We build bag applicators for packing lines and sell them through dealers, who also fit the spares.
We need a pneumatic bag opening gripper that takes an empty paper bag and opens its mouth for filling.

1. Take a bag of up to 0.3 kg, its two walls 0.5 mm thick together, without piercing or creasing it. Either wall alone must carry it. Spread the hold over at least 80 mm of each wall.
2. Pull each wall with at least 25 N to break a stuck mouth open.
3. Wait with at least 40 mm clear for the bag, shut on it, then spread the mouth to at least 170 mm. Small bags need a second spread, at least 30 mm narrower.
4. Go from shut to widest within 0.5 s. Each gripping face must stand 40 N square to it.
5. If no bag comes, it must still open.
6. It hangs from two M8 bolts, side by side, 73.5 mm apart. The bag is gripped 340 mm below them, on some machines 12.5 mm lower.
7. The applicator gives air at 6 bar from two 5/2 valves, by four 6 mm tubes with M7 push-in connectors, and vacuum 0.5 bar below atmosphere by two 12 mm hoses. It has no spare electric axis. Our M18 x 1 proximity switch must see the waiting position.
8. In every position stay within 360 mm wide, 430 mm high and 150 mm deep, hoses apart, and under 4.5 kg.
9. It works at 5 to 35 °C in paper and powder dust.
10. A dealer's fitter must be able to change worn gripping parts with hand tools and without realigning anything.
11. We need 120 a year. It is a mid-priced product: cost counts, but a stopped line costs the customer more. We are a small machine shop. Moulds and casting patterns don't pay at this volume, and one fitter assembles everything.

# The design

**What the bag asks for**

The bag weighs 3 N, so lifting it is easy. The hard moment is parting two walls that stick, at 25 N each, without marking the paper. Needles pierce and clamps crease, so each wall is held from outside by suction. The hold must be stronger than the pull that opens the jaws, or the paper stays behind.

Each jaw gets two slot-shaped pockets. Inside its seal, a pocket covers 29 × 11.5 + π/4 × 11.5² = 437 mm². Two pockets at 0.05 N/mm² hold 44 N, and they span 95 mm of the wall.

**Swinging jaws, coupled by one link**

Sliding jaws would keep the faces parallel. For a 170 mm mouth, though, each needs about 85 mm of guide, in dust. Levers swing on sealed bearings, and with the jaws' lower edge 125 mm below the pivots about 60° is enough.

Two separately driven levers would need two cylinders each for all four positions, and nothing would keep the jaws in step. So the left lever is driven and a link turns the right one the opposite way. Meshing gear segments would also do this, but they bring open teeth into the dust.

The pivots stand 56.5 mm apart and both link cranks are 26.5 mm long. With the jaws shut, the left crank points at the other pivot and the right one points straight up. A 40 mm link joins them. The motion is not quite symmetrical: at full opening the left jaw stands at 59.5° and the right at 63°. That is the price of a single link.

**Four positions from two valves**

One 45 mm cylinder has only two ends, and the jaws would have to wait wide open. Two cylinders back to back, with strokes of 10 and 35 mm, give four fixed stops:

- Both rods out: shut.
- Short rod in: waiting. The narrowest place, at the top of the seals, is 42 mm.
- Long rod in: 142 mm between the seals' upper edges, for small bags.
- Both rods in: 174 mm at the same place.

The bore is 20 mm with an 8 mm rod. At 6 bar it pushes 188 N and pulls 158 N. The rod acts 38 mm from the left pivot when shut, and the right jaw then turns 0.88 times as fast as the left. Opening force at each jaw is 158 × 38.4 / (103 × 1.88) = 31 N. A 16 mm bore with the same rod pulls 90 N and leaves 18 N, which is too little. Closing, each jaw squeezes with 37 N.

**Jaws that can't suck each other shut**

With no bag, two sealed pockets face to face would hold 44 N against 31 N of opening force, and the gripper would lock. Staggering them by 16 mm along the bar isn't enough. Through porous paper the parts that still face each other, two slots of 13 × 11.5 mm plus round ends, make 507 mm², or 25 N. That leaves 6 N to part the walls.

So one pocket of each jaw lies 8 mm above the bar's middle and the other 8 mm below. The two jaws are alike and face each other, so a high pocket always meets a low one, and their insides stay 16 - 11.5 = 4.5 mm apart. Opposite each pocket the other bar has a milled recess, with a 9 mm channel out over the bar's edge, through which the pocket draws air. This takes bars 44 mm high. The upper seals reach 20 mm above the grip line, and the bag's edge must stand higher than that.

The seals are closed-cell sponge rings, 5 mm thick in 2.75 mm grooves, so they stand 2.25 mm proud. The faces shut 2.5 mm apart on a 0.5 mm bag, which squeezes facing rings by 1.25 mm each, a quarter of their thickness. Where a ring meets the bare bar it gives only 0.25 mm, and the vacuum must draw the paper on. Each pocket draws through a 1.5 mm restrictor, so that an uncovered one does not drain its neighbour.

The bars are milled from acetal. A solid bar of 130 × 44 × 33.5 mm weighs 0.27 kg, where aluminium would weigh 0.52 kg at the far end of a lever.

**Load path through the pivots**

At 40 N on a jaw the link carries 40 × 103 / 19.9 = 207 N. It runs 30 mm in front of the frame, the cylinder 22 mm, and the bearings sit at 12 and 20 mm. If all loads lined up, the left front bearing would see (207 × 18 + 188 × 10 + 40 × 4.5) / 8 = 723 N, against a static rating of 1,270 N for a 6900.

With the right jaw blocked, the link takes 7.2 N m / 17.5 mm, about 410 N, and the same sum, with no load on the left jaw, gives 1,160 N. That is inside the rating, with little to spare. The blow of a jaw blocked in motion comes on top and must be worked out before release; it may call for larger bearings.

The left lever runs on two 6900 bearings, the right on a 6000 in front and a 6900 behind. Both studs are alike, turned from C45. The link has bronze bushes on hollow 42CrMo4 pins, which M5 screws clamp into the levers.

Both levers are 15 mm S235. The weakest section of their shanks under jaw load is at the right lever's upper carrier screw: 40 × 49.5 / (10 × 11² / 6) = 10 MPa.

**Keeping the cylinder close to the frame**

The further out the cylinder lies, the more it tilts the bearings. A bent 3 mm crank on the left lever's edge passes in front of the lower rod end, so the axis stays at 22 mm. However the body rolls, its corners clear the frame by 1.2 mm.

Both rod ends are ball joints and the rods are round, so only the four air tubes keep the body from rolling. If it turned far enough, its port fittings would touch the frame. The tubes must be led and clipped with this in mind. If they can't hold the body, it needs a guide, which the model lacks.

**Plate, bar and bought parts**

At 120 a year the frame, levers, link, carriers, crank, bracket and flag are laser-cut plate. Bores, threads and seats are machined afterwards where they matter, and the steel is zinc plated against rust. The frame is 6 mm S355; its window saves about 0.75 kg. Studs, pins, bushes and spacers are turned. The sponge rings need only a steel-rule die.

Cylinders, rod ends, bearings, elbows and fasteners are bought.

**Air, vacuum and the switch**

Each M5 cylinder port takes an adaptor with an M7 port for the push-in connectors and a fixed 0.65 mm orifice. Nobody can misadjust the speed, but nobody can tune it either. G1/4 elbows lean 45° up and forward, away from the frame, and carry tails for 12 mm hose.

A flag on the right lever stands over most of the M18 switch when the jaws wait. The switch's bracket has slots for setting. Switches in the cylinders' grooves can read the other positions.

**Assembly, setting and spares**

Nameplate, switch bracket, studs and anchor bolt go onto the frame first, then the levers with their bearings, the cylinders, the link and last the jaws. With both rods out, the fitter turns them until the jaws stand parallel on a 2.5 mm gauge, then locks the nuts.

Worn rings pull out of their grooves with the jaws wide open. A whole jaw comes off with two M8 bolts and returns on dowels. These lie 5 mm off the middle, so it fits one way round only. One dowel enters a slot, because acetal grows with heat.

**Check against the brief**

1. Bag: met by calculation. One jaw holds the wall on with 44 N over 95 mm, so even a friction of 0.2 carries 9 N against 3 N of weight. Grip on porous paper, and whether the seals crease it, are to be tested.
2. Parting force: 31 N before friction, against 25 N. No pocket faces another, and on tight paper the hold of 44 N stays above the pull. Through porous paper a pocket still draws on the far wall. If both walls leak alike and no air comes in between them, half the vacuum stands there, and the four pockets pull the walls together with 4 × 437 × 0.025 = 44 N. The far wall lies free over the recess and should peel off with less, but that isn't proven, and by this sum 31 N misses the target on such paper. A nozzle must then blow air between the walls; it isn't in the model yet, and the buyer must be asked for its air. To be tested before release with real seals, on tight and on very porous paper. Near full opening the jaws' own weight takes a share.
3. Positions: met, with 42 mm waiting, 174 mm wide and a second spread 32 mm narrower, all at the narrowest place between the seals. A 10 mm stroke that came out at 9.6 mm would lose the 40 mm, so the cylinder must be ordered with no minus tolerance.
4. Time: 35 mm at an expected 170 mm/s takes 0.21 s; to be tested, with the cylinders' bumpers. Under the 40 N load the lever's 10 MPa stay far below the 235 MPa yield of S235, and the bearing's 723 N below its rating. The bent crank and the studs' M5 screws are still to be calculated. With both faces loaded at once the jaws can yield against the air from about 30 N. Holding 40 N on both takes a 25 mm bore, which would overload the left bearings when the right jaw is blocked and pull harder than the suction holds. Question to the buyer, to be settled before release: are both faces ever loaded at once? If so, bore, left bearings and suction pockets must all grow.
5. No bag: the vents should free the jaws; to be tested.
6. Mounting: met. Two rows of holes put the grip line 340 or 352 mm below the bolts.
7. Supplies: met, with four M7 ports, two tails for 12 mm hose and no electric drive. Switch: the mount and thread size fit, but the flag covers only part of its face, so sensing is to be tested; if it fails, the flag must be longer and wider.
8. Size: met at about 326 × 395 × 130 mm, against 360 × 430 × 150 mm. Mass is estimated at 4.1 kg, to be weighed.
9. Dust and temperature: sealed bearings and the slotted jaw fit suit them. Link bushes, rod ends and restrictors lie open, so life in dust is to be tested.
10. Spares: met, with hand tools and dowels.
11. Volume and trade: met, with no mould or pattern. Price is not costed.

design.py (build123d, millimetres) builds the pieces and their assembly, and ends with product, the parts list, where each made piece names the folder of its shop programs. Its other words: bodies: what moves as one, the first standing still; joins: how the copies of a body hold; joints: a tree, each at 0 in the pose drawn; flexible: thin and springy; stops: copies that meet at the end of a range; loops: pins that close a linkage; order: each copy with the way it comes from, and how far; show: about six seconds of the product at work; stands: false if it is held, hung or bolted down; mounted: what a wall, door or bench holds; bends: pressed aside as the other moves; part_of: the larger machine; yearly: how many are made in a year; spec: the ratings, loads, sizes and flows of such a product; turn: leaves its place by turning; drives: what moves each axis; tools: tool points with their payload. Part 1 of 2:

FILE: design.py
"""Pneumatic bag opening gripper: two suction jaws on levers, coupled by a link and swung by two cylinders back to back."""
import math

from build123d import *


# The layout lies in the frame's plane: X to the right, Y up, Z out of the frame's front face, origin on the left pivot.
EDGE_BREAK = 0.5
LEAD_IN = 0.3
CLEARANCE = {3: 3.4, 5: 5.5, 6: 6.6, 8: 9}  # holes for metric screws
CORE = {3: 2.5, 4: 3.3, 5: 4.2, 6: 5, 8: 6.8}  # their tap drills

# Linkage. With the jaws parallel the left link crank points along X and the right one along Y.
PIVOT_PITCH = 56.5
LINK_CRANK = 26.5
LINK_PITCH = 40
LEFT_OPEN = 18
LEFT_SHUT = 0  # the jaws shut parallel, their suction rings squeezed on the bag

# Frame
FRAME_T = 6
FRAME_LEFT, FRAME_RIGHT, FRAME_BOTTOM, FRAME_TOP = -62, 81.5, -30.5, 266.5
HEAD_RIGHT, HEAD_R = 74.5, 8
SHOULDER_Y, SHOULDER_RISE, CORNER_R = 205, 5, 3
HEEL_X, HEEL_Y = 46.5, -11
WING_LEFT, WING_TOP, WING_FOOT, WING_SLOPE = -149.5, 152.5, 40.5, 26
WINDOW_X, WINDOW_W, WINDOW_BOTTOM, WINDOW_TOP, WINDOW_R = 9, 93, 28, 214, 10
TONGUE_W, TONGUE_END, TONGUE_R = 26.5, 169, 1
MOUNT_AT, MOUNT_PITCH, MOUNT_D = (1.5, 243), (73.5, 12.5), CLEARANCE[8]  # two M8 bolts of the bag applicator, at either of two heights
HEAD_TAP_Y, HEAD_TAP_PITCH = 222, 26
TONGUE_TAP_Y, TONGUE_TAP_PITCH = 180, 18
RAIL_X, RAIL_TAP_PITCH, SHOULDER_TAP_Y, BRACKET_TAP_Y = 68.5, 18, 210, 42
ANCHOR = (-50, 207)

# Nameplate
PLATE_AT, PLATE_SIZE, PLATE_T, PLATE_R = (-101, 79.5), (46, 45), 0.8, 3
PLATE_HOLES, PLATE_HOLE_D = [(-19, 18.5), (19, -18.5)], 2.4
RIVET_D, RIVET_LENGTH = 2, 5

# Levers
LEVER_T, LEVER_Z = 15, 9
LEVER_FACE = LEVER_Z + LEVER_T
LEVER_MID = LEVER_Z + LEVER_T / 2
LEVER_END, KNEE_R = 74, 8
SEAT_X, SEAT_STEP, SEAT_START = 6.5, 0.5, 48  # the milled seat of the jaw carrier
CARRIER_SCREWS = (53.5, 65.5)
LEFT_HUB_R, LEFT_LOBE_R, LEFT_INNER, LEFT_KNEE, LEFT_FLANK = 14, 9, 13, 26, 10
RIGHT_HUB_R, RIGHT_LOBE_R, RIGHT_INNER, RIGHT_KNEE = 18.5, 10.5, 4.5, 46.5
RIGHT_FLANK = math.degrees(math.asin((RIGHT_HUB_R - RIGHT_LOBE_R) / LINK_CRANK))
RETAINER_Y = 19
M5_TAP, M5_DRILL, M3_TAP, M3_DRILL = 9, 12, 4.3, 5.1  # depths of the blind threads and their holes

# Dowels ISO 2338: each carrier bears two for its lever and two for its jaw
DOWEL_D, DOWEL_L, DOWEL_PRESS, DOWEL_PLAY = 3, 8, 0.03, 0.03
DOWEL_SEAT_D, DOWEL_HOLE_D = DOWEL_D - DOWEL_PRESS, DOWEL_D + DOWEL_PLAY
DOWEL_DEPTH, DOWEL_CORE, DOWEL_DRILL = 5, 2.8, 6  # the reamed depth, and the drilled hole under it
LEVER_DOWELS = (59.5, 71)
JAW_DOWEL_PITCH, JAW_DOWEL_W, JAW_DOWEL_SLOT = 104, 3.1, 4.5  # one hole is a slot, since acetal grows with heat
JAW_DOWEL_Y = 5  # off the middle, so that a jaw fits its carrier one way round only

# Pivots: each lever runs on two ball bearings, 8 apart, on like studs: two 6900 on the left, a 6000 and a 6900 on the right
BORE = 10
RIGHT_BEARING_D, RIGHT_BEARING_W = 26, 8
SLIM_BEARING_D, SLIM_BEARING_W = 22, 6
RIGHT_BEARING = (RIGHT_BEARING_D, RIGHT_BEARING_W, 14.8, 22.6, 4.76, 7)  # then the rings' lands, the balls and their number
SLIM_BEARING = (SLIM_BEARING_D, SLIM_BEARING_W, 13.8, 18.4, 3.18, 9)
BEARING_PRESS = 0.015  # N7: the outer rings turn with the levers
SLIM_SEAT_D, RIGHT_SEAT_D = SLIM_BEARING_D - BEARING_PRESS, RIGHT_BEARING_D - BEARING_PRESS
LEFT_OPENING_D = 20
LEFT_LIP_T = 1  # measured from the front face; the left front bearing lies between this lip and the snap ring
LEFT_FRONT_H = LEVER_T - LEFT_LIP_T - SLIM_BEARING_W
SEAL_T, SEAL_SUNK, SEAL_LIP = 0.6, 0.3, 0.6
SHIM_D, SHIM_T = 13, 1
RING_T, RING_GROOVE_D, RING_GROOVE_W, RING_BORE = 1, 23, 1.1, 19.2  # groove to DIN 472 for a 22 mm bore
STUD_SEAT_Z = LEVER_Z
STUD_TOP = LEVER_FACE + SHIM_T / 2
STUD_FOOT_D, STUD_FOOT_H, SPIGOT_D, SPIGOT_L = 18, 7, 9.97, 5.5
STUD_SEAT_D, STUD_TAP = 9.99, 10.5  # g6: the inner rings stand still
SPACER_BORE, SPACER_H = 10.1, LEFT_FRONT_H - SLIM_BEARING_W
WIDE_WASHER_D, WIDE_WASHER_T = 18, 1.5

# Coupling link: its bushes run on hollow pins, which M5 screws clamp into the levers
LINK_W = 20
LINK_T = 5
LINK_LIP_D, LINK_LIP_T = 8.3, 1  # the bush seats end at a lip, which the 10 mm washers overlap
PIN_D, PIN_BORE, PIN_END_PLAY, PIN_EDGE = 8, 5.3, 0.6, 0.2  # the end play takes up the link's thickness as rolled
PIN_PLAY = 0.08  # half of it is left once the bush is pressed in
PIN_SPIGOT_D, PIN_SPIGOT_L, PIN_SEAT_DEPTH = 7.97, 2.5, 3
BUSH_SEAT, BUSH_PRESS, BUSH_FLANGE_H, BUSH_L, COLLAR_D, COLLAR_H = 10, 0.04, 1, 4.8, 13, 2
PIN_H = COLLAR_H + BUSH_FLANGE_H + LINK_T + PIN_END_PLAY

# Cylinders: compact, double acting, 20 mm bore, M5 ports, M6 rod thread
AXIS_Z = 22  # the body's corners clear the frame by 1.2, however it rolls
BODY_W, BODY_R, GROOVE_W, GROOVE_DEPTH, COVER_T = 32, 4.5, 5.5, 3.5, 11
ROD_D, DEAD_LENGTH = 8, 31
CYLINDER_BORE, ROD_THREAD_L, ROD_OUT = 20, 16, 4.5
SHORT_STROKE, LONG_STROKE = 10, 35  # the short stroke alone takes the jaws from shut to where the flag covers the switch
TIE_PITCH, TIE_RECESS = 22, 6
BARREL_SPIGOT_D, BARREL_SPIGOT_L, COVER_CORD, COVER_GLAND = 23, 1.5, 1, 0.8
BUMPER_PROUD, BUMPER_T, BUMPER_D = 1, 3, 15
PISTON_HOME = COVER_T + BUMPER_PROUD
PISTON_T = DEAD_LENGTH - 2 * PISTON_HOME
BAND_Z, BAND_W, PISTON_SEAL_Z, PISTON_SEAL_W = 0.7, 2.4, 3.8, 2.5
ROD_BUSH_D, ROD_BUSH_L, ROD_SEAL_D, ROD_SEAL_L, ROD_SEAL_Z = 10, 5, 13, 2.5, 0.8
ROD_BUSH_Z = PISTON_HOME - BUMPER_T - ROD_BUSH_L
PORT_DEPTH, AIRWAY_D, AIRWAY_X = 5, 1.6, 8.7
FITTING_AF, FITTING_H, FITTING_THREAD_L = 10, 9, 4
FITTING_PORT_D, FITTING_PORT_DEPTH = 7, 6  # an M7 port (ISO 16030)
FITTING_BORE, ORIFICE_D, ORIFICE_L = 2.5, 0.65, 1  # the fixed throttle that sets the speed
AIR_BAR = 6

# Rod ends, M6 female, ISO 12240-4 series K
EYE_D, EYE_T, BALL_D, BALL_W, EYE_LENGTH, EYE_THREAD_L = 20, 6.75, 12.7, 9, 30, 12
ANCHOR_SPACER_D, ANCHOR_NECK_D, ANCHOR_NECK_H = 14, 9, 2
ANCHOR_SPACER_H = AXIS_Z - BALL_W / 2
M6_WASHER_T = 1.6

# Drive crank: an angle on the left lever's flank
CRANK_BEND_R, CRANK_REACH, CRANK_DROP, CRANK_R, CRANK_W = 3, 27, 19.5, 9, 27.5
CRANK_T, CRANK_SCREWS = 3, (3, -12)
CRANK_Z = AXIS_Z + BALL_W / 2

# Sensor bracket and flag
BRACKET_W, BRACKET_H, BRACKET_END_R = 26, 40, 12.5
BRACKET_T = 2
SENSOR_AT, SENSOR_D = (114, 44), 18.5  # takes an M18 x 1 proximity switch
SLOT_L, SLOT_W = 13.5, 5
FLAG_T, FLAG_BEND_R, FLAG_W, FLAG_REACH, FLAG_OFFSET = 2, 3, 16, 51, 4.5
FLAG_TAB_W, FLAG_TAB_H, FLAG_FLARE, FLAG_FLARE_R = 26.5, 13, (5.5, 11), 6
FLAG_SCREWS = (1, 11)
FLAG_Z, FLAG_SCREW_H = LEVER_Z, 8.5  # the flag sweeps 2 mm over the bracket's screws

# Jaw carriers and suction jaws
CARRIER_T, CARRIER_W, CARRIER_TOP, CARRIER_CORNER = 4, 120, 48.5, (20, 16)
JAW_AT, JAW_L, JAW_H, JAW_W, JAW_R, JAW_CHAMFER = 103, 130, 44, 33.5, 2, 1
JAW_BOLT_PITCH, JAW_TAP, JAW_DRILL = 76, 18, 22
CHAMBER_L, CHAMBER_W, CHAMBER_DEPTH = 57.5, 19.5, 10  # it takes the elbow's back nut
GLAND_MID_W, GLAND_W, GLAND_DEPTH, CORD = 23.5, 2, 1.15, 1.5  # groove of an O-ring 45 x 1.5
POCKET_STRAIGHT, POCKET_W, POCKET_DEPTH, POCKET_PITCH = 29, 9, 2, 55
POCKET_SHIFT = 8  # one pocket lies high and one low; the jaws are alike and face each other, so a high one always meets a low one
VENT_SHIFT = 9.5  # a recess opposite each pocket of the other jaw, open at the bar's edge, so that the jaws can't suck each other shut
FEED_D, FEED_PITCH, FEED_SHIFT, RESTRICTOR_D, RESTRICTOR_L = 5, 40, 6, 1.5, 3  # each pocket draws through a restrictor
FEED_DEPTH = JAW_W - POCKET_DEPTH - RESTRICTOR_L - FEED_D / 2 / math.tan(math.radians(70))
# A sponge rubber ring round each pocket seals on the paper. It is cut wider than its groove, which grips it.
SPONGE_MID_W, SPONGE_W, SPONGE_T, SPONGE_GROOVE_W = 17.5, 6, 5, 5.5
BAG_T, SPONGE_SQUEEZE = 0.5, 0.25  # the two walls of a paper bag, and what facing rings give when the jaws are shut on it
SHUT_GAP = PIVOT_PITCH - 2 * (JAW_W - SEAT_X)
SPONGE_GROOVE_DEPTH = SPONGE_T * (1 - SPONGE_SQUEEZE) - (SHUT_GAP - BAG_T) / 2

# Brass elbows and hose tails, G1/4 (ISO 228)
G14_D, G14_PITCH = 13.157, 1.337
ELBOW_W, ELBOW_HEEL, ELBOW_NOSE, ELBOW_STAND, ELBOW_LEAN, ELBOW_CROWN = 17, 9, 15, 19, 45, 2
TAIL_D, TAIL_BORE, TAIL_L, TAIL_AF, TAIL_HEX_H = 12, 9, 20, 14, 5
RIB_COUNT, RIB_PITCH, RIB_H = 8, 1.5, 0.4
G14_STUD_L, G14_PORT_DEPTH, BACK_NUT_AF, BACK_NUT_H = 9, 10.5, 16, 5

UP = (Align.CENTER, Align.CENTER, Align.MIN)
DOWN = (Align.CENTER, Align.CENTER, Align.MAX)
FLIP = Rot(180, 0, 0)


def polar(radius, angle, centre=(0, 0)):
    return (centre[0] + radius * math.cos(math.radians(angle)), centre[1] + radius * math.sin(math.radians(angle)))


def bearing_of(a, b):
    return math.degrees(math.atan2(b[1] - a[1], b[0] - a[0]))


def touch(point, centre, radius, side):
    """Where a line from the point touches the circle; side 1 is anticlockwise from the point, seen from the centre."""
    return polar(radius, bearing_of(centre, point) + side * math.degrees(math.acos(radius / math.dist(point, centre))), centre)


def right_pin(left_open):
    """The link's right pin when the left jaw stands so many degrees open."""
    pin, pivot = polar(LINK_CRANK, -left_open), (PIVOT_PITCH, 0)
    span = math.dist(pin, pivot)
    corner = math.degrees(math.acos((span**2 + LINK_CRANK**2 - LINK_PITCH**2) / (2 * span * LINK_CRANK)))
    return polar(LINK_CRANK, bearing_of(pivot, pin) % 360 - corner, pivot)


def right_open(left_open):
    return bearing_of((PIVOT_PITCH, 0), right_pin(left_open)) % 360 - 90


def drive_eye(left_open):
    """The centre of the lower rod end."""
    reach = LEFT_HUB_R + CRANK_REACH
    return polar(math.hypot(reach, CRANK_DROP), bearing_of((0, 0), (-reach, -CRANK_DROP)) + LEFT_FLANK - left_open)


def left_opening(span):
    """How far the left jaw stands open when the rod ends are so far apart."""
    base, crank = math.hypot(*ANCHOR), math.hypot(*drive_eye(0))
    corner = math.degrees(math.acos((base**2 + crank**2 - span**2) / (2 * base * crank)))
    return bearing_of((0, 0), drive_eye(0)) % 360 - bearing_of((0, 0), ANCHOR) - corner


def pair(pitch, centre=(0, 0), angle=0):
    return [polar(side * pitch / 2, angle, centre) for side in (-1, 1)]


def corners(sketch, *points):
    return [sketch.vertices().sort_by_distance((*point, 0))[0] for point in points]


def top_face(part):
    return part.faces().filter_by(Plane.XY).sort_by(Axis.Z)[-1]


PIVOTS = [(0, 0), (PIVOT_PITCH, 0)]
MOUNT_HOLES = [hole for column in pair(MOUNT_PITCH[0], MOUNT_AT) for hole in pair(MOUNT_PITCH[1], column, 90)]
RIVET_HOLES = [(PLATE_AT[0] + x, PLATE_AT[1] + y) for x, y in PLATE_HOLES]
FRAME_TAPS = {
    6: pair(HEAD_TAP_PITCH, (WINDOW_X, HEAD_TAP_Y)) + pair(RAIL_TAP_PITCH, (RAIL_X, SHOULDER_TAP_Y), 90) + [ANCHOR],
    5: pair(TONGUE_TAP_PITCH, (WINDOW_X, TONGUE_TAP_Y)),
    4: pair(RAIL_TAP_PITCH, (RAIL_X, BRACKET_TAP_Y), 90),
}
POCKETS, VENTS, FEEDS = [[(side * pitch / 2, side * shift) for side in (-1, 1)]
                         for pitch, shift in ((POCKET_PITCH, POCKET_SHIFT), (POCKET_PITCH, -VENT_SHIFT), (FEED_PITCH, FEED_SHIFT))]
JAW_DOWELS = pair(JAW_DOWEL_PITCH, (0, JAW_DOWEL_Y))
CARRIER_DOWELS = [(0, JAW_AT - y) for y in LEVER_DOWELS] + JAW_DOWELS


# ---------------------------------------------------------------- made pieces

def frame_outline():
    toe = (WING_LEFT + (WING_FOOT - FRAME_BOTTOM) / math.tan(math.radians(WING_SLOPE)), FRAME_BOTTOM)
    head = [(HEAD_RIGHT, FRAME_TOP), (FRAME_LEFT, FRAME_TOP)]
    rest = [(FRAME_LEFT, WING_TOP), (WING_LEFT, WING_TOP), (WING_LEFT, WING_FOOT), toe, (HEEL_X, FRAME_BOTTOM),
            (FRAME_RIGHT, HEEL_Y), (FRAME_RIGHT, SHOULDER_Y), (HEAD_RIGHT, SHOULDER_Y + SHOULDER_RISE)]
    with BuildSketch(mode=Mode.PRIVATE) as window:
        with Locations((WINDOW_X, WINDOW_TOP)):
            Rectangle(WINDOW_W, WINDOW_TOP - WINDOW_BOTTOM, align=(Align.CENTER, Align.MAX))
            Rectangle(TONGUE_W, WINDOW_TOP - TONGUE_END, align=(Align.CENTER, Align.MAX), mode=Mode.SUBTRACT)
        rows = window.vertices().group_by(Axis.Y)
        fillet(rows[0] + rows[-1], WINDOW_R)
        fillet(corners(window, *pair(TONGUE_W, (WINDOW_X, TONGUE_END))), TONGUE_R)
    with BuildSketch(mode=Mode.PRIVATE) as outline:
        Polygon(*head, *rest, align=None)
        fillet(corners(outline, *head), HEAD_R)
        fillet(corners(outline, *rest), CORNER_R)
        add(window.sketch, mode=Mode.SUBTRACT)
    return outline.sketch


def make_frame():
    with BuildPart() as frame:
        extrude(frame_outline(), FRAME_T)
        chamfer(top_face(frame).edges(), EDGE_BREAK)
        with Locations(Pos(0, 0, FRAME_T)):
            for d, places in [(MOUNT_D, MOUNT_HOLES), (BORE, PIVOTS)]:
                with Locations(*places):
                    CounterSinkHole(d / 2, d / 2 + EDGE_BREAK, counter_sink_angle=90)
            for d, places in [*FRAME_TAPS.items(), (RIVET_D, RIVET_HOLES)]:
                with Locations(*places):
                    Hole(d / 2)
    return frame.part


def left_lever_outline():
    lobe, edge = (LINK_CRANK, 0), SEAT_X + SEAT_STEP
    back = math.degrees(math.acos((LEFT_HUB_R - LEFT_LOBE_R) / LINK_CRANK))
    flank = math.radians(LEFT_FLANK)
    outer_knee, inner_knee = (-edge, -(LEFT_HUB_R - edge * math.cos(flank)) / math.sin(flank)), (LEFT_INNER, -LEFT_KNEE)
    hub = [polar(LEFT_HUB_R, angle) for angle in (back, 135, 180 + LEFT_FLANK)]
    nose = [touch(inner_knee, lobe, LEFT_LOBE_R, 1), polar(LEFT_LOBE_R, 0, lobe), polar(LEFT_LOBE_R, back, lobe)]
    with BuildSketch(mode=Mode.PRIVATE) as outline:
        with BuildLine():
            ThreePointArc(*hub)
            Polyline(hub[2], outer_knee, (-edge, -LEVER_END), (LEFT_INNER, -LEVER_END), inner_knee, nose[0])
            ThreePointArc(*nose)
            Line(nose[2], hub[0])
        make_face()
        fillet(corners(outline, outer_knee, inner_knee), KNEE_R)
    return outline.sketch


def right_lever_outline():
    lobe, edge = (0, LINK_CRANK), SEAT_X + SEAT_STEP
    outer_knee, inner_knee = (edge, -RIGHT_KNEE), (-RIGHT_INNER, -RIGHT_KNEE)
    outer = [touch(outer_knee, (0, 0), RIGHT_HUB_R, 1), (RIGHT_HUB_R, 0), polar(RIGHT_HUB_R, RIGHT_FLANK)]
    nose = [polar(RIGHT_LOBE_R, angle, lobe) for angle in (RIGHT_FLANK, 90, 180 - RIGHT_FLANK)]
    inner = [polar(RIGHT_HUB_R, 180 - RIGHT_FLANK), (-RIGHT_HUB_R, 0), touch(inner_knee, (0, 0), RIGHT_HUB_R, -1)]
    with BuildSketch(mode=Mode.PRIVATE) as outline:
        with BuildLine():
            for arc in (outer, nose, inner):
                ThreePointArc(*arc)
            Line(outer[2], nose[0])
            Line(nose[2], inner[0])
            Polyline(inner[2], inner_knee, (-RIGHT_INNER, -LEVER_END), (edge, -LEVER_END), outer_knee, outer[0])
        make_face()
        fillet(corners(outline, outer_knee, inner_knee), KNEE_R)
    return outline.sketch


def carrier_holes(side, places):
    """The mouths of holes in the carrier's seat on a lever's edge; side is -1 on the left lever."""
    return [Plane((side * SEAT_X, -y, LEVER_T / 2), z_dir=(side, 0, 0)) for y in places]


def crank_holes():
    return [Plane((*polar(y - CRANK_DROP, 90 + LEFT_FLANK, polar(-LEFT_HUB_R, LEFT_FLANK)), LEVER_T / 2), z_dir=(*polar(-1, LEFT_FLANK), 0))
            for y in CRANK_SCREWS]


def flag_holes():
    return [Plane((*polar(y + FLAG_OFFSET, 90 + RIGHT_FLANK, polar(RIGHT_HUB_R, RIGHT_FLANK)), FLAG_Z + FLAG_SCREW_H - LEVER_Z), z_dir=(*polar(1, RIGHT_FLANK), 0))
            for y in FLAG_SCREWS]


def tapped_hole(d, tap, drill):
    """The room of a blind thread and its core hole, down from z = 0."""
    core = CORE[d] / 2
    with BuildPart(mode=Mode.PRIVATE) as room:
        with BuildSketch(Plane.XZ):
            Polygon((0, 0), (0, -drill - core / math.tan(math.radians(70))), (core, -drill), (core, -tap), (d / 2, -tap), (d / 2, 0), align=None)
        revolve(axis=Axis.Z)
    return room.part


def dowel_hole():
    """The room of a blind reamed hole with its lead-in, down from z = 0."""
    core, bore = DOWEL_CORE / 2, DOWEL_HOLE_D / 2
    with BuildPart(mode=Mode.PRIVATE) as room:
        with BuildSketch(Plane.XZ):
            Polygon((0, 0), (0, -DOWEL_DRILL - core / math.tan(math.radians(70))), (core, -DOWEL_DRILL), (core, -DOWEL_DEPTH), (bore, -DOWEL_DEPTH),
                    (bore, -LEAD_IN), (bore + LEAD_IN, 0), align=None)
        revolve(axis=Axis.Z)
    return room.part


def make_left_lever():
    with BuildPart() as lever:
        extrude(left_lever_outline(), LEVER_T)
        chamfer(top_face(lever).edges(), EDGE_BREAK)
        with Locations((-SEAT_X, -SEAT_START, 0)):
            Box(2 * SEAT_STEP, LEVER_END, LEVER_T, align=(Align.MAX, Align.MAX, Align.MIN), mode=Mode.SUBTRACT)
        with Locations((0, 0, LEVER_T)):
            CounterSinkHole(LEFT_OPENING_D / 2, LEFT_OPENING_D / 2 + LEAD_IN, counter_sink_angle=90)
        with Locations(FLIP):
            CounterSinkHole(SLIM_SEAT_D / 2, SLIM_SEAT_D / 2 + LEAD_IN, LEVER_T - LEFT_LIP_T, counter_sink_angle=90)
        with Locations((0, 0, LEFT_FRONT_H - RING_T / 2)):
            Cylinder(RING_GROOVE_D / 2, RING_GROOVE_W, mode=Mode.SUBTRACT)
        with Locations((LINK_CRANK, 0, LEVER_T)):
            Hole(5 / 2)
            CounterSinkHole(PIN_D / 2, PIN_D / 2 + LEAD_IN, PIN_SEAT_DEPTH, counter_sink_angle=90)
        thread, dowel = tapped_hole(5, M5_TAP, M5_DRILL), dowel_hole()
        with Locations(*carrier_holes(-1, CARRIER_SCREWS), *crank_holes()):
            add(thread, mode=Mode.SUBTRACT)
        with Locations(*carrier_holes(-1, LEVER_DOWELS)):
            add(dowel, mode=Mode.SUBTRACT)
    return lever.part


def make_right_lever():
    with BuildPart() as lever:
        extrude(right_lever_outline(), LEVER_T)
        chamfer(top_face(lever).edges(), EDGE_BREAK)
        with Locations((SEAT_X, -SEAT_START, 0)):
            Box(2 * SEAT_STEP, LEVER_END, LEVER_T, align=(Align.MIN, Align.MAX, Align.MIN), mode=Mode.SUBTRACT)
        with Locations(FLIP):
            CounterSinkHole(SLIM_SEAT_D / 2, SLIM_SEAT_D / 2 + LEAD_IN, counter_sink_angle=90)
        with Locations((0, 0, LEVER_T)):
            CounterSinkHole(RIGHT_SEAT_D / 2, RIGHT_SEAT_D / 2 + LEAD_IN, RIGHT_BEARING_W, counter_sink_angle=90)
        with Locations((0, LINK_CRANK, LEVER_T), (0, -RETAINER_Y, LEVER_T)):
            Hole(5 / 2)
        with Locations((0, LINK_CRANK, LEVER_T)):
            CounterSinkHole(PIN_D / 2, PIN_D / 2 + LEAD_IN, PIN_SEAT_DEPTH, counter_sink_angle=90)
        with Locations(*carrier_holes(1, CARRIER_SCREWS)):
            Hole(5 / 2)
        thread, dowel = tapped_hole(3, M3_TAP, M3_DRILL), dowel_hole()
        with Locations(*flag_holes()):
            add(thread, mode=Mode.SUBTRACT)
        with Locations(*carrier_holes(1, LEVER_DOWELS)):
            add(dowel, mode=Mode.SUBTRACT)
    return lever.part


def link_outline():
    with BuildSketch(mode=Mode.PRIVATE) as outline:
        SlotCenterToCenter(LINK_PITCH, LINK_W)
    return outline.sketch


def make_coupling_link():
    with BuildPart() as link:
        extrude(link_outline(), LINK_T)
        chamfer(top_face(link).edges(), EDGE_BREAK)
        with Locations(*[Pos(*at) * FLIP for at in pair(LINK_PITCH)]):
            Hole(LINK_LIP_D / 2)
            CounterSinkHole(BUSH_SEAT / 2, BUSH_SEAT / 2 + LEAD_IN, LINK_T - LINK_LIP_T, counter_sink_angle=90)
    return link.part


def bush_profile():
    bore, seat, flange, top = PIN_D / 2, (BUSH_SEAT + BUSH_PRESS) / 2, COLLAR_D / 2, BUSH_L
    return [(bore, 0), (flange - LEAD_IN, 0), (flange, LEAD_IN), (flange, BUSH_FLANGE_H), (seat, BUSH_FLANGE_H),
            (seat, top - LEAD_IN), (seat - LEAD_IN, top), (bore, top)]


def turned(profile):
    with BuildPart() as piece:
        with BuildSketch(Plane.XZ):
            Polygon(*profile, align=None)
        revolve(axis=Axis.Z)
    return piece.part


def make_link_bush():
    return turned(bush_profile())


def link_pin_profile():
    """The collar stands on Z = 0, the lever's face."""
    bore, spigot, collar, journal = PIN_BORE / 2, PIN_SPIGOT_D / 2, COLLAR_D / 2, (PIN_D - PIN_PLAY) / 2
    return [(bore, -PIN_SPIGOT_L), (spigot - LEAD_IN, -PIN_SPIGOT_L), (spigot, LEAD_IN - PIN_SPIGOT_L), (spigot, 0), (collar, 0),
            (collar, COLLAR_H - PIN_EDGE), (collar - PIN_EDGE, COLLAR_H), (journal, COLLAR_H), (journal, PIN_H - PIN_EDGE), (journal - PIN_EDGE, PIN_H), (bore, PIN_H)]


def make_link_pin():
    return turned(link_pin_profile())


def stud_profile():
    spigot, foot, neck, seat = SPIGOT_D / 2, STUD_FOOT_D / 2, SHIM_D / 2, STUD_SEAT_D / 2
    return [(0, -SPIGOT_L), (spigot - EDGE_BREAK, -SPIGOT_L), (spigot, EDGE_BREAK - SPIGOT_L), (spigot, 0), (foot, 0),
            (foot, STUD_FOOT_H - EDGE_BREAK), (foot - EDGE_BREAK, STUD_FOOT_H), (neck, STUD_FOOT_H), (neck, STUD_SEAT_Z),
            (seat, STUD_SEAT_Z), (seat, STUD_TOP - LEAD_IN), (seat - LEAD_IN, STUD_TOP), (0, STUD_TOP)]


def make_pivot_stud():
    with BuildPart() as stud:
        with BuildSketch(Plane.XZ):
            Polygon(*stud_profile(), align=None)
        revolve(axis=Axis.Z)
        Hole(CORE[5] / 2)
        with Locations((0, 0, STUD_TOP)):
            Cylinder(5 / 2, STUD_TAP, align=DOWN, mode=Mode.SUBTRACT)
        with Locations((0, 0, -SPIGOT_L)):
            Cylinder(5 / 2, STUD_TAP, align=UP, mode=Mode.SUBTRACT)
    return stud.part


def make_bearing_spacer():
    with BuildPart() as spacer:
        Cylinder(SHIM_D / 2, SPACER_H, align=UP)
        Hole(SPACER_BORE / 2)
    return spacer.part


def anchor_spacer_profile():
    bore, body, neck = CLEARANCE[6] / 2, ANCHOR_SPACER_D / 2, ANCHOR_NECK_D / 2
    shoulder = ANCHOR_SPACER_H - ANCHOR_NECK_H
    return [(bore, 0), (body, 0), (body, shoulder - (body - neck)), (neck, shoulder), (neck, ANCHOR_SPACER_H), (bore, ANCHOR_SPACER_H)]


def make_anchor_spacer():
    return turned(anchor_spacer_profile())


def crank_outline(end=0):
    """The crank seen from the front, its flange's outer face on X = 0; in the flat it runs on to X = end."""
    eye, foot = (-CRANK_REACH, 0), (-CRANK_T - CRANK_BEND_R, CRANK_R - CRANK_W)
    nose = [polar(CRANK_R, 90, eye), polar(CRANK_R, 180, eye), touch(foot, eye, CRANK_R, -1)]
    with BuildSketch(mode=Mode.PRIVATE) as outline:
        with BuildLine():
            ThreePointArc(*nose)
            Polyline(nose[2], foot, (end, foot[1]), (end, CRANK_R), nose[0])
        make_face()
        with Locations(eye):
            Circle(CLEARANCE[6] / 2, mode=Mode.SUBTRACT)
    return outline.sketch


def make_drive_crank():
    with BuildPart() as crank:
        with BuildSketch(Plane.XZ) as section:
            far, low = -CRANK_REACH - 2 * CRANK_R, LEVER_Z - CRANK_Z
            Polygon((0, CRANK_T), (far, CRANK_T), (far, 0), (-CRANK_T, 0), (-CRANK_T, low), (0, low), align=None)
            fillet(corners(section, (-CRANK_T, 0)), CRANK_BEND_R)
            fillet(corners(section, (0, CRANK_T)), CRANK_BEND_R + CRANK_T)
        extrude(amount=CRANK_W, both=True)
        extrude(crank_outline(), CRANK_Z, both=True, mode=Mode.INTERSECT)
        with Locations(Plane.YZ):
            with Locations(*[(y, LEVER_MID - CRANK_Z) for y in CRANK_SCREWS]):
                Hole(CLEARANCE[5] / 2)
    return crank.part


def bracket_outline():
    eye, right = (SENSOR_AT[0] - RAIL_X, 0), BRACKET_W / 2
    top, bottom = (right, BRACKET_H / 2), (right, -BRACKET_H / 2)
    nose = [touch(bottom, eye, BRACKET_END_R, 1), polar(BRACKET_END_R, 0, eye), touch(top, eye, BRACKET_END_R, -1)]
    with BuildSketch(mode=Mode.PRIVATE) as outline:
        with BuildLine():
            ThreePointArc(*nose)
            Polyline(nose[2], top, (-right, top[1]), (-right, bottom[1]), bottom, nose[0])
        make_face()
        with Locations(eye):
            Circle(SENSOR_D / 2, mode=Mode.SUBTRACT)
        with Locations(*pair(RAIL_TAP_PITCH, angle=90)):
            SlotOverall(SLOT_L, SLOT_W, rotation=90, mode=Mode.SUBTRACT)
    return outline.sketch


def make_sensor_bracket():
    with BuildPart() as bracket:
        extrude(bracket_outline(), BRACKET_T)
    return bracket.part


def flag_outline(end=0):
    """The flag seen from the front, its tab's outer face on X = 0; in the flat it runs on to X = end."""
    half = FLAG_W / 2
    nose = [polar(half, angle, (FLAG_REACH, 0)) for angle in (-90, 0, 90)]
    with BuildSketch(mode=Mode.PRIVATE) as outline:
        with BuildLine():
            ThreePointArc(*nose)
            Polyline(nose[2], (FLAG_FLARE[1], half), (FLAG_FLARE[0], FLAG_TAB_W - half), (end, FLAG_TAB_W - half), (end, -half), nose[0])
        make_face()
        fillet(corners(outline, (FLAG_FLARE[1], half)), FLAG_FLARE_R)
    return outline.sketch


def make_sensor_flag():
    with BuildPart() as flag:
        with BuildSketch(Plane.XZ) as section:
            far = FLAG_REACH + FLAG_W
            Polygon((0, 0), (far, 0), (far, FLAG_T), (FLAG_T, FLAG_T), (FLAG_T, FLAG_TAB_H), (0, FLAG_TAB_H), align=None)
            fillet(corners(section, (FLAG_T, FLAG_T)), FLAG_BEND_R)
            fillet(corners(section, (0, 0)), FLAG_BEND_R + FLAG_T)
        extrude(amount=FLAG_TAB_W, both=True)
        extrude(flag_outline(), FLAG_TAB_H, mode=Mode.INTERSECT)
        with Locations(Plane.YZ):
            with Locations(*[(y, FLAG_SCREW_H) for y in FLAG_SCREWS]):
                Hole(CLEARANCE[3] / 2)
    return flag.part


def carrier_outline():
    """X runs along the jaw and Y toward the pivot, from the elbow's axis."""
    half, top, bottom = CARRIER_W / 2, JAW_AT - CARRIER_TOP, -JAW_H / 2
    across, down = CARRIER_CORNER
    with BuildSketch(mode=Mode.PRIVATE) as outline:
        Polygon((-half, bottom), (half, bottom), (half, top - down), (half - across, top), (across - half, top), (-half, top - down), align=None)
        fillet(outline.vertices(), JAW_R)
        with Locations(*pair(JAW_BOLT_PITCH)):
            Circle(CLEARANCE[8] / 2, mode=Mode.SUBTRACT)
    return outline.sketch


def make_jaw_carrier():
    with BuildPart() as carrier:
        extrude(carrier_outline(), CARRIER_T)
        Hole(G14_D / 2)
        with Locations(*[(0, JAW_AT - y) for y in CARRIER_SCREWS]):
            Hole(CLEARANCE[5] / 2)
        with Locations(*[(*at, CARRIER_T) for at in CARRIER_DOWELS]):
            CounterSinkHole(DOWEL_SEAT_D / 2, DOWEL_SEAT_D / 2 + LEAD_IN, counter_sink_angle=90)
    return carrier.part


def sponge_outline(width):
    with BuildSketch(mode=Mode.PRIVATE) as outline:
        SlotCenterToCenter(POCKET_STRAIGHT, SPONGE_MID_W + width)
        SlotCenterToCenter(POCKET_STRAIGHT, SPONGE_MID_W - width, mode=Mode.SUBTRACT)
    return outline.sketch


def make_suction_ring():
    with BuildPart() as sponge:
        extrude(sponge_outline(SPONGE_W), SPONGE_T)
    return sponge.part


def make_suction_jaw():
    """Its back lies on Z = 0 and its suction face on Z = -JAW_W."""
    with BuildPart() as jaw:
        with BuildSketch():
            RectangleRounded(JAW_L, JAW_H, JAW_R)
        extrude(amount=-JAW_W)
        chamfer(jaw.faces().sort_by(Axis.Z)[0].edges(), JAW_CHAMFER)
        with BuildSketch():  # vacuum chamber
            SlotOverall(CHAMBER_L, CHAMBER_W)
        extrude(amount=-CHAMBER_DEPTH, mode=Mode.SUBTRACT)
        with BuildSketch():  # O-ring groove
            SlotCenterToCenter(CHAMBER_L - CHAMBER_W, GLAND_MID_W + GLAND_W)
            SlotCenterToCenter(CHAMBER_L - CHAMBER_W, GLAND_MID_W - GLAND_W, mode=Mode.SUBTRACT)
        extrude(amount=-GLAND_DEPTH, mode=Mode.SUBTRACT)
        with BuildSketch(Plane.XY.offset(-JAW_W)):  # suction pockets, and vents with their channels over the edge
            with Locations(*POCKETS, *VENTS):
                SlotCenterToCenter(POCKET_STRAIGHT, POCKET_W)
            with Locations(*[(x, math.copysign(JAW_H / 2, y)) for x, y in VENTS]):
                Rectangle(POCKET_W, JAW_H - 2 * VENT_SHIFT)
        extrude(amount=POCKET_DEPTH, mode=Mode.SUBTRACT)
        groove = sponge_outline(SPONGE_GROOVE_W)
        with BuildSketch(Plane.XY.offset(-JAW_W)):  # grooves of the suction rings
            with Locations(*POCKETS):
                add(groove)
        extrude(amount=SPONGE_GROOVE_DEPTH, mode=Mode.SUBTRACT)
        with Locations(*[(*at, -FEED_DEPTH) for at in FEEDS]):  # feed holes and restrictors
            Cylinder(FEED_D / 2, FEED_DEPTH, align=UP, mode=Mode.SUBTRACT)
            CounterSinkHole(RESTRICTOR_D / 2, FEED_D / 2, counter_sink_angle=140)
        with BuildSketch():  # hole and slot of the dowels
            with Locations(JAW_DOWELS[0]):
                Circle(JAW_DOWEL_W / 2)
            with Locations(JAW_DOWELS[1]):
                SlotOverall(JAW_DOWEL_SLOT, JAW_DOWEL_W)
        extrude(amount=-DOWEL_DEPTH, mode=Mode.SUBTRACT)
        chamfer(jaw.edges(Select.LAST).group_by(Axis.Z)[-1], LEAD_IN)
        thread = tapped_hole(8, JAW_TAP, JAW_DRILL)
        with Locations(*pair(JAW_BOLT_PITCH)):
            add(thread, mode=Mode.SUBTRACT)
    return jaw.part


def make_nameplate():
    with BuildPart() as plate:
        with BuildSketch():
            RectangleRounded(*PLATE_SIZE, PLATE_R)
            with Locations(*PLATE_HOLES):
                Circle(PLATE_HOLE_D / 2, mode=Mode.SUBTRACT)
        extrude(amount=PLATE_T)
    return plate.part


# ---------------------------------------------------------------- bought: fasteners and bearings

SOCKET_HEADS = {3: (5.5, 2.5), 4: (7, 3), 5: (8.5, 4)}  # ISO 4762: head diameter, key
HEXAGONS = {6: (10, 4), 8: (13, 5.3)}  # ISO 4017: across flats, head height


def ring(bore, outside, height, z=0):
    return turned([(bore / 2, z), (outside / 2, z), (outside / 2, z + height), (bore / 2, z + height)])


def hexagon(across, height, z=0):
    """A hexagon with its corners turned off at both ends."""
    flat, corner = across / 2, across / math.sqrt(3) + 0.05
    bevel = (corner - flat) * 0.6
    with BuildPart(mode=Mode.PRIVATE) as piece:
        with BuildSketch(Plane.XZ):
            Polygon((0, z), (flat - 0.05, z), (corner, z + bevel), (corner, z + height - bevel), (flat - 0.05, z + height), (0, z + height), align=None)
        revolve(axis=Axis.Z)
        with BuildSketch(Plane.XY.offset(z)):
            RegularPolygon(flat, 6, major_radius=False)
        extrude(amount=height, mode=Mode.INTERSECT)
    return piece.part


def shank_profile(d, length):
    point = min(0.12 * d, 0.6)
    return [(0, -length), (d / 2 - point, -length), (d / 2, point - length), (d / 2, 0)]


def make_cap_screw(d, length):
    head, key = SOCKET_HEADS[d]
    with BuildPart() as screw:
        with BuildSketch(Plane.XZ):
            Polygon(*shank_profile(d, length), (head / 2, 0), (head / 2, 0.9 * d), (head / 2 - 0.08 * d, d), (0, d), align=None)
        revolve(axis=Axis.Z)
        with BuildSketch(Plane.XY.offset(d)):
            RegularPolygon(key / 2, 6, major_radius=False)
        extrude(amount=-0.55 * d, mode=Mode.SUBTRACT)
    return screw.part


def make_hex_bolt(d, length):
    with BuildPart() as bolt:
        with BuildSketch(Plane.XZ):
            Polygon(*shank_profile(d, length), (0, 0), align=None)
        revolve(axis=Axis.Z)
        add(hexagon(*HEXAGONS[d]))
    return bolt.part


def make_jam_nut():
    with BuildPart() as nut:
        add(hexagon(10, 3))
        Hole(3)
    return nut.part


def make_lock_nut():
    with BuildPart() as nut:
        add(hexagon(10, 5.2))
        with Locations((0, 0, 5.2)):
            Cone(4.7, 4, 1.8, align=UP)
        Hole(3)
    return nut.part


def make_drive_rivet():
    with BuildPart() as rivet:
        with BuildSketch(Plane.XZ):
            with BuildLine():
                Polyline((0, 1.2), *shank_profile(RIVET_D, RIVET_LENGTH), (1.75, 0))
                RadiusArc((1.75, 0), (0, 1.2), -1.9)
            make_face()
        revolve(axis=Axis.Z)
    return rivet.part


def make_dowel():
    with BuildPart() as dowel:
        Cylinder(DOWEL_D / 2, DOWEL_L, align=UP)
        chamfer(dowel.edges().filter_by(GeomType.CIRCLE), LEAD_IN)
    return dowel.part


def make_snap_ring():
    with BuildPart() as clip:
        Cylinder(RING_GROOVE_D / 2, RING_T, align=UP)
        Hole(RING_BORE / 2)
        Box(RING_GROOVE_D, 4, RING_T, align=(Align.MIN, Align.CENTER, Align.MIN), mode=Mode.SUBTRACT)
    return clip.part


def make_inner_ring(outside, width, inner_land, outer_land, ball, count):
    with BuildPart() as race:
        add(ring(BORE, inner_land, width))
        with Locations((0, 0, width / 2)):
            Torus((BORE + outside) / 4, ball / 2 + 0.02, mode=Mode.SUBTRACT)
    return race.part


def make_outer_ring(outside, width, inner_land, outer_land, ball, count):
    with BuildPart() as race:
        Cylinder(outside / 2, width, align=UP)
        chamfer(race.edges().filter_by(GeomType.CIRCLE), LEAD_IN)
        Hole(outer_land / 2)
        with Locations((0, 0, width / 2)):
            Torus((BORE + outside) / 4, ball / 2 + 0.02, mode=Mode.SUBTRACT)
        for z in seal_places(width):
            add(ring(outer_land - 1, outer_land + SEAL_LIP, SEAL_T, z), mode=Mode.SUBTRACT)
    return race.part


def make_ball_cage(outside, width, inner_land, outer_land, ball, count):
    pitch = (BORE + outside) / 2
    with BuildPart() as cage:
        add(ring(pitch - 0.4 * ball, pitch + 0.4 * ball, 0.6, width / 2 - 0.3))
        with Locations((0, 0, width / 2)):
            with PolarLocations(pitch / 2, count):
                Sphere(ball / 2, rotation=(0, 0, 90))
    return cage.part


def make_bearing_seal(outside, width, inner_land, outer_land, ball, count):
    return ring(inner_land + 0.04, outer_land + SEAL_LIP, SEAL_T)


def seal_places(width):
    return (SEAL_SUNK, width - SEAL_SUNK - SEAL_T)


# ---------------------------------------------------------------- bought: rod ends, fittings, seals

def make_rod_end_ball():
    with BuildPart() as ball:
        Sphere(BALL_D / 2)
        Box(BALL_D * 2, BALL_D * 2, BALL_W, mode=Mode.INTERSECT)
        with Locations(Pos(0, 0, BALL_W / 2), FLIP * Pos(0, 0, BALL_W / 2)):
            CounterSinkHole(3, 3 + LEAD_IN, counter_sink_angle=90)
    return ball.part


def make_rod_end():
    """The eye lies on the origin and the shank runs along Y."""
    neck = [(4.5, 13), (-4.5, 13)]
    with BuildPart() as housing:
        with BuildSketch():
            Circle(EYE_D / 2)
            Polygon(touch(neck[0], (0, 0), EYE_D / 2, -1), *neck, touch(neck[1], (0, 0), EYE_D / 2, 1), align=None)
        extrude(amount=EYE_T / 2, both=True)
        with BuildSketch():
            Polygon((0, 10), (3, 10), (5, 12.5), (5, EYE_LENGTH - 6), (6.5, EYE_LENGTH - 5), (6.5, EYE_LENGTH - 0.5), (6, EYE_LENGTH), (0, EYE_LENGTH), align=None)
        revolve(axis=Axis.Y)
        with Locations((0, EYE_LENGTH, 6.5), (0, EYE_LENGTH, -6.5)):
            Box(13, 12, 2, mode=Mode.SUBTRACT)  # spanner flats
        Sphere(BALL_D / 2 + 0.02, mode=Mode.SUBTRACT)
        with Locations(Plane((0, EYE_LENGTH, 0), z_dir=(0, 1, 0))):
            Hole(3, EYE_THREAD_L)
    return housing.part


def make_port_fitting():
    with BuildPart() as fitting:
        add(hexagon(FITTING_AF, FITTING_H))
        Cylinder(5 / 2, FITTING_THREAD_L, align=DOWN)
        Hole(ORIFICE_D / 2)
        with Locations((0, 0, FITTING_H)):
            Hole(FITTING_BORE / 2, FITTING_H + FITTING_THREAD_L - ORIFICE_L)
            Hole(FITTING_PORT_D / 2, FITTING_PORT_DEPTH)
    return fitting.part


def make_elbow():
    """The male thread points down from Z = 0, the carrier's outer face; the female one opens along Y."""
    with BuildPart() as elbow:
        with BuildSketch(Plane.XZ.offset(ELBOW_HEEL)):
            half, low, high = ELBOW_W / 2, ELBOW_STAND - ELBOW_W / 2, ELBOW_STAND + ELBOW_W / 2
            with BuildLine():
                Polyline((-half, high), (-half, low), (half, low), (half, high))
                ThreePointArc((half, high), (0, high + ELBOW_CROWN), (-half, high))
            make_face()
        extrude(amount=-ELBOW_HEEL - ELBOW_NOSE)
        chamfer(elbow.edges().filter_by(Axis.Y), 0.6)
        with Locations((0, 0, -G14_STUD_L)):
            Cylinder(G14_D / 2, G14_STUD_L + ELBOW_STAND, align=UP)
            Cylinder(TAIL_BORE / 2, G14_STUD_L + ELBOW_STAND, align=UP, mode=Mode.SUBTRACT)
        with Locations(Plane((0, ELBOW_NOSE, ELBOW_STAND), z_dir=(0, 1, 0))):
            CounterBoreHole(11 / 2, G14_D / 2, G14_PORT_DEPTH, ELBOW_NOSE + 5)
    return elbow.part


def make_back_nut():
    with BuildPart() as nut:
        add(hexagon(BACK_NUT_AF, BACK_NUT_H))
        Hole(G14_D / 2)
    return nut.part


def make_hose_tail():
    crest, root = TAIL_D / 2, TAIL_D / 2 - RIB_H
    ribs = [(r, TAIL_L - k * RIB_PITCH) for k in range(RIB_COUNT, 0, -1) for r in (root, crest)]
    with BuildPart() as tail:
        with BuildSketch(Plane.XZ):
            Polygon((0, -G14_STUD_L), (G14_D / 2, -G14_STUD_L), (G14_D / 2, 1), (root, 1), *ribs, (root, TAIL_L), (0, TAIL_L), align=None)
        revolve(axis=Axis.Z)
        add(hexagon(TAIL_AF, TAIL_HEX_H))
        Hole(TAIL_BORE / 2)
    return tail.part


def make_jaw_seal():  # an O-ring as it lies in its groove
    with BuildPart() as seal:
        with BuildSketch(mode=Mode.PRIVATE) as course:
            SlotCenterToCenter(CHAMBER_L - CHAMBER_W, GLAND_MID_W)
        with BuildSketch(Plane.YZ):
            with Locations((GLAND_MID_W / 2, 0)):
                Circle(CORD / 2)
        sweep(path=course.wire())
    return seal.part


def make_o_ring(bore, cord):
    with BuildPart() as seal:
        Torus((bore + cord) / 2, cord / 2)
    return seal.part


# ---------------------------------------------------------------- bought: the parts of the cylinders
# Z is the rod's way out and the ports face X

def cylinder_section():
    with BuildSketch(mode=Mode.PRIVATE) as section:
        RectangleRounded(BODY_W, BODY_W, BODY_R)
        with PolarLocations(BODY_W / 2, 3, 90, 270):
            Rectangle(2 * GROOVE_DEPTH, GROOVE_W, mode=Mode.SUBTRACT)
        with GridLocations(TIE_PITCH, TIE_PITCH, 2, 2):
            Circle(4.2 / 2, mode=Mode.SUBTRACT)
    return section.sketch


def make_barrel(stroke):
    """A spigot at each end enters the cover."""
    length = DEAD_LENGTH + stroke - 2 * COVER_T
    with BuildPart() as barrel:
        extrude(cylinder_section(), length)
        with Locations((0, 0, length / 2)):
            Cylinder(BARREL_SPIGOT_D / 2, length + 2 * BARREL_SPIGOT_L)
        Hole(CYLINDER_BORE / 2)
    return barrel.part


def make_rear_cover():
    """Its outer face lies on Z = 0."""
    groove = BARREL_SPIGOT_L + COVER_GLAND
    with BuildPart() as cover:
        extrude(cylinder_section(), COVER_T)
        chamfer(cover.faces().sort_by(Axis.Z)[0].outer_wire().edges() + top_face(cover).outer_wire().edges(), LEAD_IN)
        add(ring(CYLINDER_BORE - 0.04, BARREL_SPIGOT_D + 0.04, groove, COVER_T - groove), mode=Mode.SUBTRACT)
        with Locations((0, 0, COVER_T)):
            Hole(BUMPER_D / 2, BUMPER_T - BUMPER_PROUD)
        with Locations((AIRWAY_X, 0, COVER_T)):
            Hole(AIRWAY_D / 2, COVER_T / 2 + AIRWAY_D / 2)
        with Locations(Plane((BODY_W / 2, 0, COVER_T / 2), z_dir=(1, 0, 0))):
            CounterBoreHole(AIRWAY_D / 2 + 0.25, 5 / 2, PORT_DEPTH, BODY_W / 2 - AIRWAY_X)
    return cover.part


def make_front_cover():
    blank = make_rear_cover()
    with BuildPart() as cover:
        add(blank)
        Hole(ROD_D / 2 + 0.2)
        add(ring(ROD_D, ROD_SEAL_D, ROD_SEAL_L, ROD_SEAL_Z), mode=Mode.SUBTRACT)
        add(ring(ROD_D, ROD_BUSH_D, ROD_BUSH_L, ROD_BUSH_Z), mode=Mode.SUBTRACT)
        with GridLocations(TIE_PITCH, TIE_PITCH, 2, 2):
            Cylinder(7.5 / 2, TIE_RECESS, align=UP, mode=Mode.SUBTRACT)
    return cover.part


def make_piston():
    with BuildPart() as piston:
        add(ring(6, CYLINDER_BORE - 0.3, PISTON_T))
        add(ring(CYLINDER_BORE - 3.4, CYLINDER_BORE, PISTON_SEAL_W, PISTON_SEAL_Z), mode=Mode.SUBTRACT)  # seal
        add(ring(12, CYLINDER_BORE, BAND_W, BAND_Z), mode=Mode.SUBTRACT)  # magnet and guide band
    return piston.part


def make_piston_rod(stroke):
    """From the piston's back face; the spanner flats stay outside the cover."""
    shoulder = DEAD_LENGTH + stroke + ROD_OUT - PISTON_HOME
    with BuildPart() as rod:
        with BuildSketch(Plane.XZ):
            Polygon((0, 0), (3, 0), (3, PISTON_T), (ROD_D / 2, PISTON_T), (ROD_D / 2, shoulder - LEAD_IN), (ROD_D / 2 - LEAD_IN, shoulder), (3, shoulder),
                    (3, shoulder + ROD_THREAD_L - 0.6), (2.4, shoulder + ROD_THREAD_L), (0, shoulder + ROD_THREAD_L), align=None)
        revolve(axis=Axis.Z)
        with Locations((ROD_D / 2, 0, shoulder), (-ROD_D / 2, 0, shoulder)):
            Box(1, ROD_D, 4, align=DOWN, mode=Mode.SUBTRACT)
    return rod.part


def make_rod_seal():
    """A U-ring, its lips as wide as they stand when free."""
    bore, outside, lip = ROD_D / 2, ROD_SEAL_D / 2, 0.2
    return turned([(bore, 0), (outside, 0), (outside + lip, ROD_SEAL_L), (outside - 0.6, ROD_SEAL_L), ((bore + outside) / 2, 1.2),
                   (bore + 0.6, ROD_SEAL_L), (bore - lip, ROD_SEAL_L)])


def make_tie_nut():
    with BuildPart() as nut:
        with BuildSketch():
            RegularPolygon(3, 6, major_radius=False)
        extrude(amount=5)
        Hole(2)
    return nut.part


# ---------------------------------------------------------------- places

RIGHT_OPEN = right_open(LEFT_OPEN)
LEFT_PIN, RIGHT_PIN, DRIVE_EYE = polar(LINK_CRANK, -LEFT_OPEN), right_pin(LEFT_OPEN), drive_eye(LEFT_OPEN)
EYE_SPAN = math.dist(ANCHOR, DRIVE_EYE)
SHORT_L, LONG_L = DEAD_LENGTH + SHORT_STROKE, DEAD_LENGTH + LONG_STROKE
SHORT_OUT = SHORT_STROKE

# The rod ends are screwed on so far that both full strokes shut the jaws.
SHUT_SPAN = math.dist(ANCHOR, drive_eye(LEFT_SHUT))
ROD_SHOULDER = (SHUT_SPAN - SHORT_L - SHORT_STROKE - LONG_L - LONG_STROKE) / 2 - ROD_OUT
LONG_OUT = LONG_STROKE - (SHUT_SPAN - EYE_SPAN)
LEFT_WIDE = left_opening(SHUT_SPAN - SHORT_STROKE - LONG_STROKE)
# The gripper hangs upright, the lowest edge of its jaws on z = 0.
PIVOT_HEIGHT = max(polar(JAW_AT + JAW_H / 2, a)[0] + polar(JAW_W - JAW_CHAMFER - SEAT_X, a)[1] for a in (LEFT_OPEN, RIGHT_OPEN))
STAND = Pos(0, 0, PIVOT_HEIGHT) * Rot(90, 0, 0)

AT_PIVOTS = [STAND * Pos(*at) for at in PIVOTS]
AT_LEFT = AT_PIVOTS[0] * Rot(0, 0, -LEFT_OPEN)
AT_RIGHT = AT_PIVOTS[1] * Rot(0, 0, RIGHT_OPEN)
AT_LINK = STAND * Pos(*LEFT_PIN, LEVER_FACE) * Rot(0, 0, bearing_of(LEFT_PIN, RIGHT_PIN)) * Pos(LINK_PITCH / 2, 0)
AT_LINK_PINS = [AT_LINK * Pos(*at) for at in pair(LINK_PITCH)]
AT_CRANK = AT_LEFT * Rot(0, 0, LEFT_FLANK) * Pos(-LEFT_HUB_R, -CRANK_DROP, CRANK_Z)
AT_CRANK_SCREWS = [AT_CRANK * Pos(-CRANK_T, y, LEVER_MID - CRANK_Z) * Rot(0, -90, 0) for y in CRANK_SCREWS]
AT_FLAG = AT_RIGHT * Rot(0, 0, RIGHT_FLANK) * Pos(RIGHT_HUB_R, FLAG_OFFSET, FLAG_Z)
AT_FLAG_SCREWS = [AT_FLAG * Pos(FLAG_T, y, FLAG_SCREW_H) * Rot(0, 90, 0) for y in FLAG_SCREWS]
AT_RETAINER = AT_RIGHT * Pos(0, -RETAINER_Y, LEVER_FACE)
AT_BRACKET_SCREWS = [STAND * Pos(*at, BRACKET_T) for at in FRAME_TAPS[4]]
AT_CARRIERS = [lever * Pos(side * SEAT_X, -JAW_AT, LEVER_MID) * Rot(0, side * 90, 0) for lever, side in ((AT_LEFT, -1), (AT_RIGHT, 1))]
AT_CARRIER_SCREWS = [carrier * Pos(0, JAW_AT - y, CARRIER_T) for carrier in AT_CARRIERS for y in CARRIER_SCREWS]
AT_DOWELS = [carrier * Pos(*at, CARRIER_T) * FLIP for carrier in AT_CARRIERS for at in CARRIER_DOWELS]
AT_POCKETS = [carrier * Pos(*at, -JAW_W) for carrier in AT_CARRIERS for at in POCKETS]
AT_JAW_BOLTS = [carrier * Pos(*at, CARRIER_T) for carrier in AT_CARRIERS for at in pair(JAW_BOLT_PITCH)]
AT_ELBOWS = [carrier * Pos(0, 0, CARRIER_T) * Rot(0, 0, side * ELBOW_LEAN) for carrier, side in zip(AT_CARRIERS, (-1, 1))]
AT_TAILS = [elbow * Pos(0, ELBOW_NOSE, ELBOW_STAND) * Rot(-90, 0, 0) for elbow in AT_ELBOWS]
AT_ANCHOR = STAND * Pos(*ANCHOR)
AT_EYES = [STAND * Pos(*eye, AXIS_Z) * Rot(0, 0, bearing_of(eye, other) - 90) for eye, other in ((ANCHOR, DRIVE_EYE), (DRIVE_EYE, ANCHOR))]
# Each cylinder stands on its rear face, and its rod runs to its own eye.
AT_CYLINDERS = [eye * Pos(0, ROD_SHOULDER + ROD_OUT + out + length) * Rot(90, 0, 0) * Rot(0, 0, 180)
                for eye, out, length in zip(AT_EYES, (SHORT_OUT, LONG_OUT), (SHORT_L, LONG_L))]
AT_FRONT_COVERS = [cylinder * Pos(0, 0, length) * FLIP for cylinder, length in zip(AT_CYLINDERS, (SHORT_L, LONG_L))]
AT_COVERS = AT_CYLINDERS + AT_FRONT_COVERS
AT_PISTONS = [cylinder * Pos(0, 0, PISTON_HOME + out) for cylinder, out in zip(AT_CYLINDERS, (SHORT_OUT, LONG_OUT))]
AT_PORTS = [cover * Pos(BODY_W / 2, 0, COVER_T / 2) * Rot(0, 90, 0) for cover in AT_COVERS]
AT_TIES = [[cover * Pos(x * TIE_PITCH / 2, y * TIE_PITCH / 2, TIE_RECESS) * FLIP for x in (-1, 1) for y in (-1, 1)] for cover in AT_FRONT_COVERS]


def lift(z):
    return Pos(0, 0, z)


if __name__ == "__main__":
    m5x10, m5x12 = make_cap_screw(5, 10), make_cap_screw(5, 12)
    shim, wide_washer, m5_washer, m6_washer = ring(SPACER_BORE, SHIM_D, SHIM_T), ring(5.3, WIDE_WASHER_D, WIDE_WASHER_T), ring(5.3, 10, 1), ring(6.4, 12, M6_WASHER_T)
    stud, bush, carrier, jaw = make_pivot_stud(), make_link_bush(), make_jaw_carrier(), make_suction_jaw()
    lock_nut, fitting, rear_cover, front_cover = make_lock_nut(), make_port_fitting(), make_rear_cover(), make_front_cover()
    left_bearings = [AT_LEFT * lift(LEVER_Z + z) for z in (0, LEFT_FRONT_H)]
    right_bearing, rear_bearing = AT_RIGHT * lift(LEVER_FACE - RIGHT_BEARING_W), AT_RIGHT * lift(LEVER_Z)
    assembly = Compound(children=[
        STAND * lift(-FRAME_T) * make_frame(),  # Frame-1
        STAND * Pos(*PLATE_AT) * make_nameplate(),  # Nameplate-1
        *[STAND * Pos(*at, PLATE_T) * make_drive_rivet() for at in RIVET_HOLES],  # Drive rivet
        STAND * Pos(RAIL_X, SENSOR_AT[1]) * make_sensor_bracket(),  # Sensor bracket-1
        *[at * ring(4.3, 12, 1) for at in AT_BRACKET_SCREWS],  # Bracket washer
        *[at * lift(1) * make_cap_screw(4, 8) for at in AT_BRACKET_SCREWS],  # Bracket screw
        *[at * stud for at in AT_PIVOTS],  # Pivot stud
        *[at * lift(-FRAME_T) * FLIP * wide_washer for at in AT_PIVOTS],  # Stud washer
        *[at * lift(-FRAME_T - WIDE_WASHER_T) * FLIP * m5x10 for at in AT_PIVOTS],  # Stud screw
        AT_LEFT * lift(LEVER_Z) * make_left_lever(),  # Left lever-1
        *[at * make_inner_ring(*SLIM_BEARING) for at in left_bearings],  # Left bearing inner ring
        *[at * make_outer_ring(*SLIM_BEARING) for at in left_bearings],  # Left bearing outer ring
        *[at * make_ball_cage(*SLIM_BEARING) for at in left_bearings],  # Left bearing balls
        *[at * lift(z) * make_bearing_seal(*SLIM_BEARING) for at in left_bearings for z in seal_places(SLIM_BEARING_W)],  # Left bearing seal
        left_bearings[1] * lift(-RING_T) * make_snap_ring(),  # Snap ring-1
        *[at * lift(SLIM_BEARING_W) * make_bearing_spacer() for at in left_bearings],  # Bearing spacer
        AT_PIVOTS[0] * lift(LEVER_FACE + SHIM_T) * wide_washer,  # Left pivot washer-1
        AT_RIGHT * lift(LEVER_Z) * make_right_lever(),  # Right lever-1
        rear_bearing * make_inner_ring(*SLIM_BEARING),  # Right rear bearing inner ring-1
        rear_bearing * make_outer_ring(*SLIM_BEARING),  # Right rear bearing outer ring-1
        rear_bearing * make_ball_cage(*SLIM_BEARING),  # Right rear bearing balls-1
        *[rear_bearing * lift(z) * make_bearing_seal(*SLIM_BEARING) for z in seal_places(SLIM_BEARING_W)],  # Right rear bearing seal
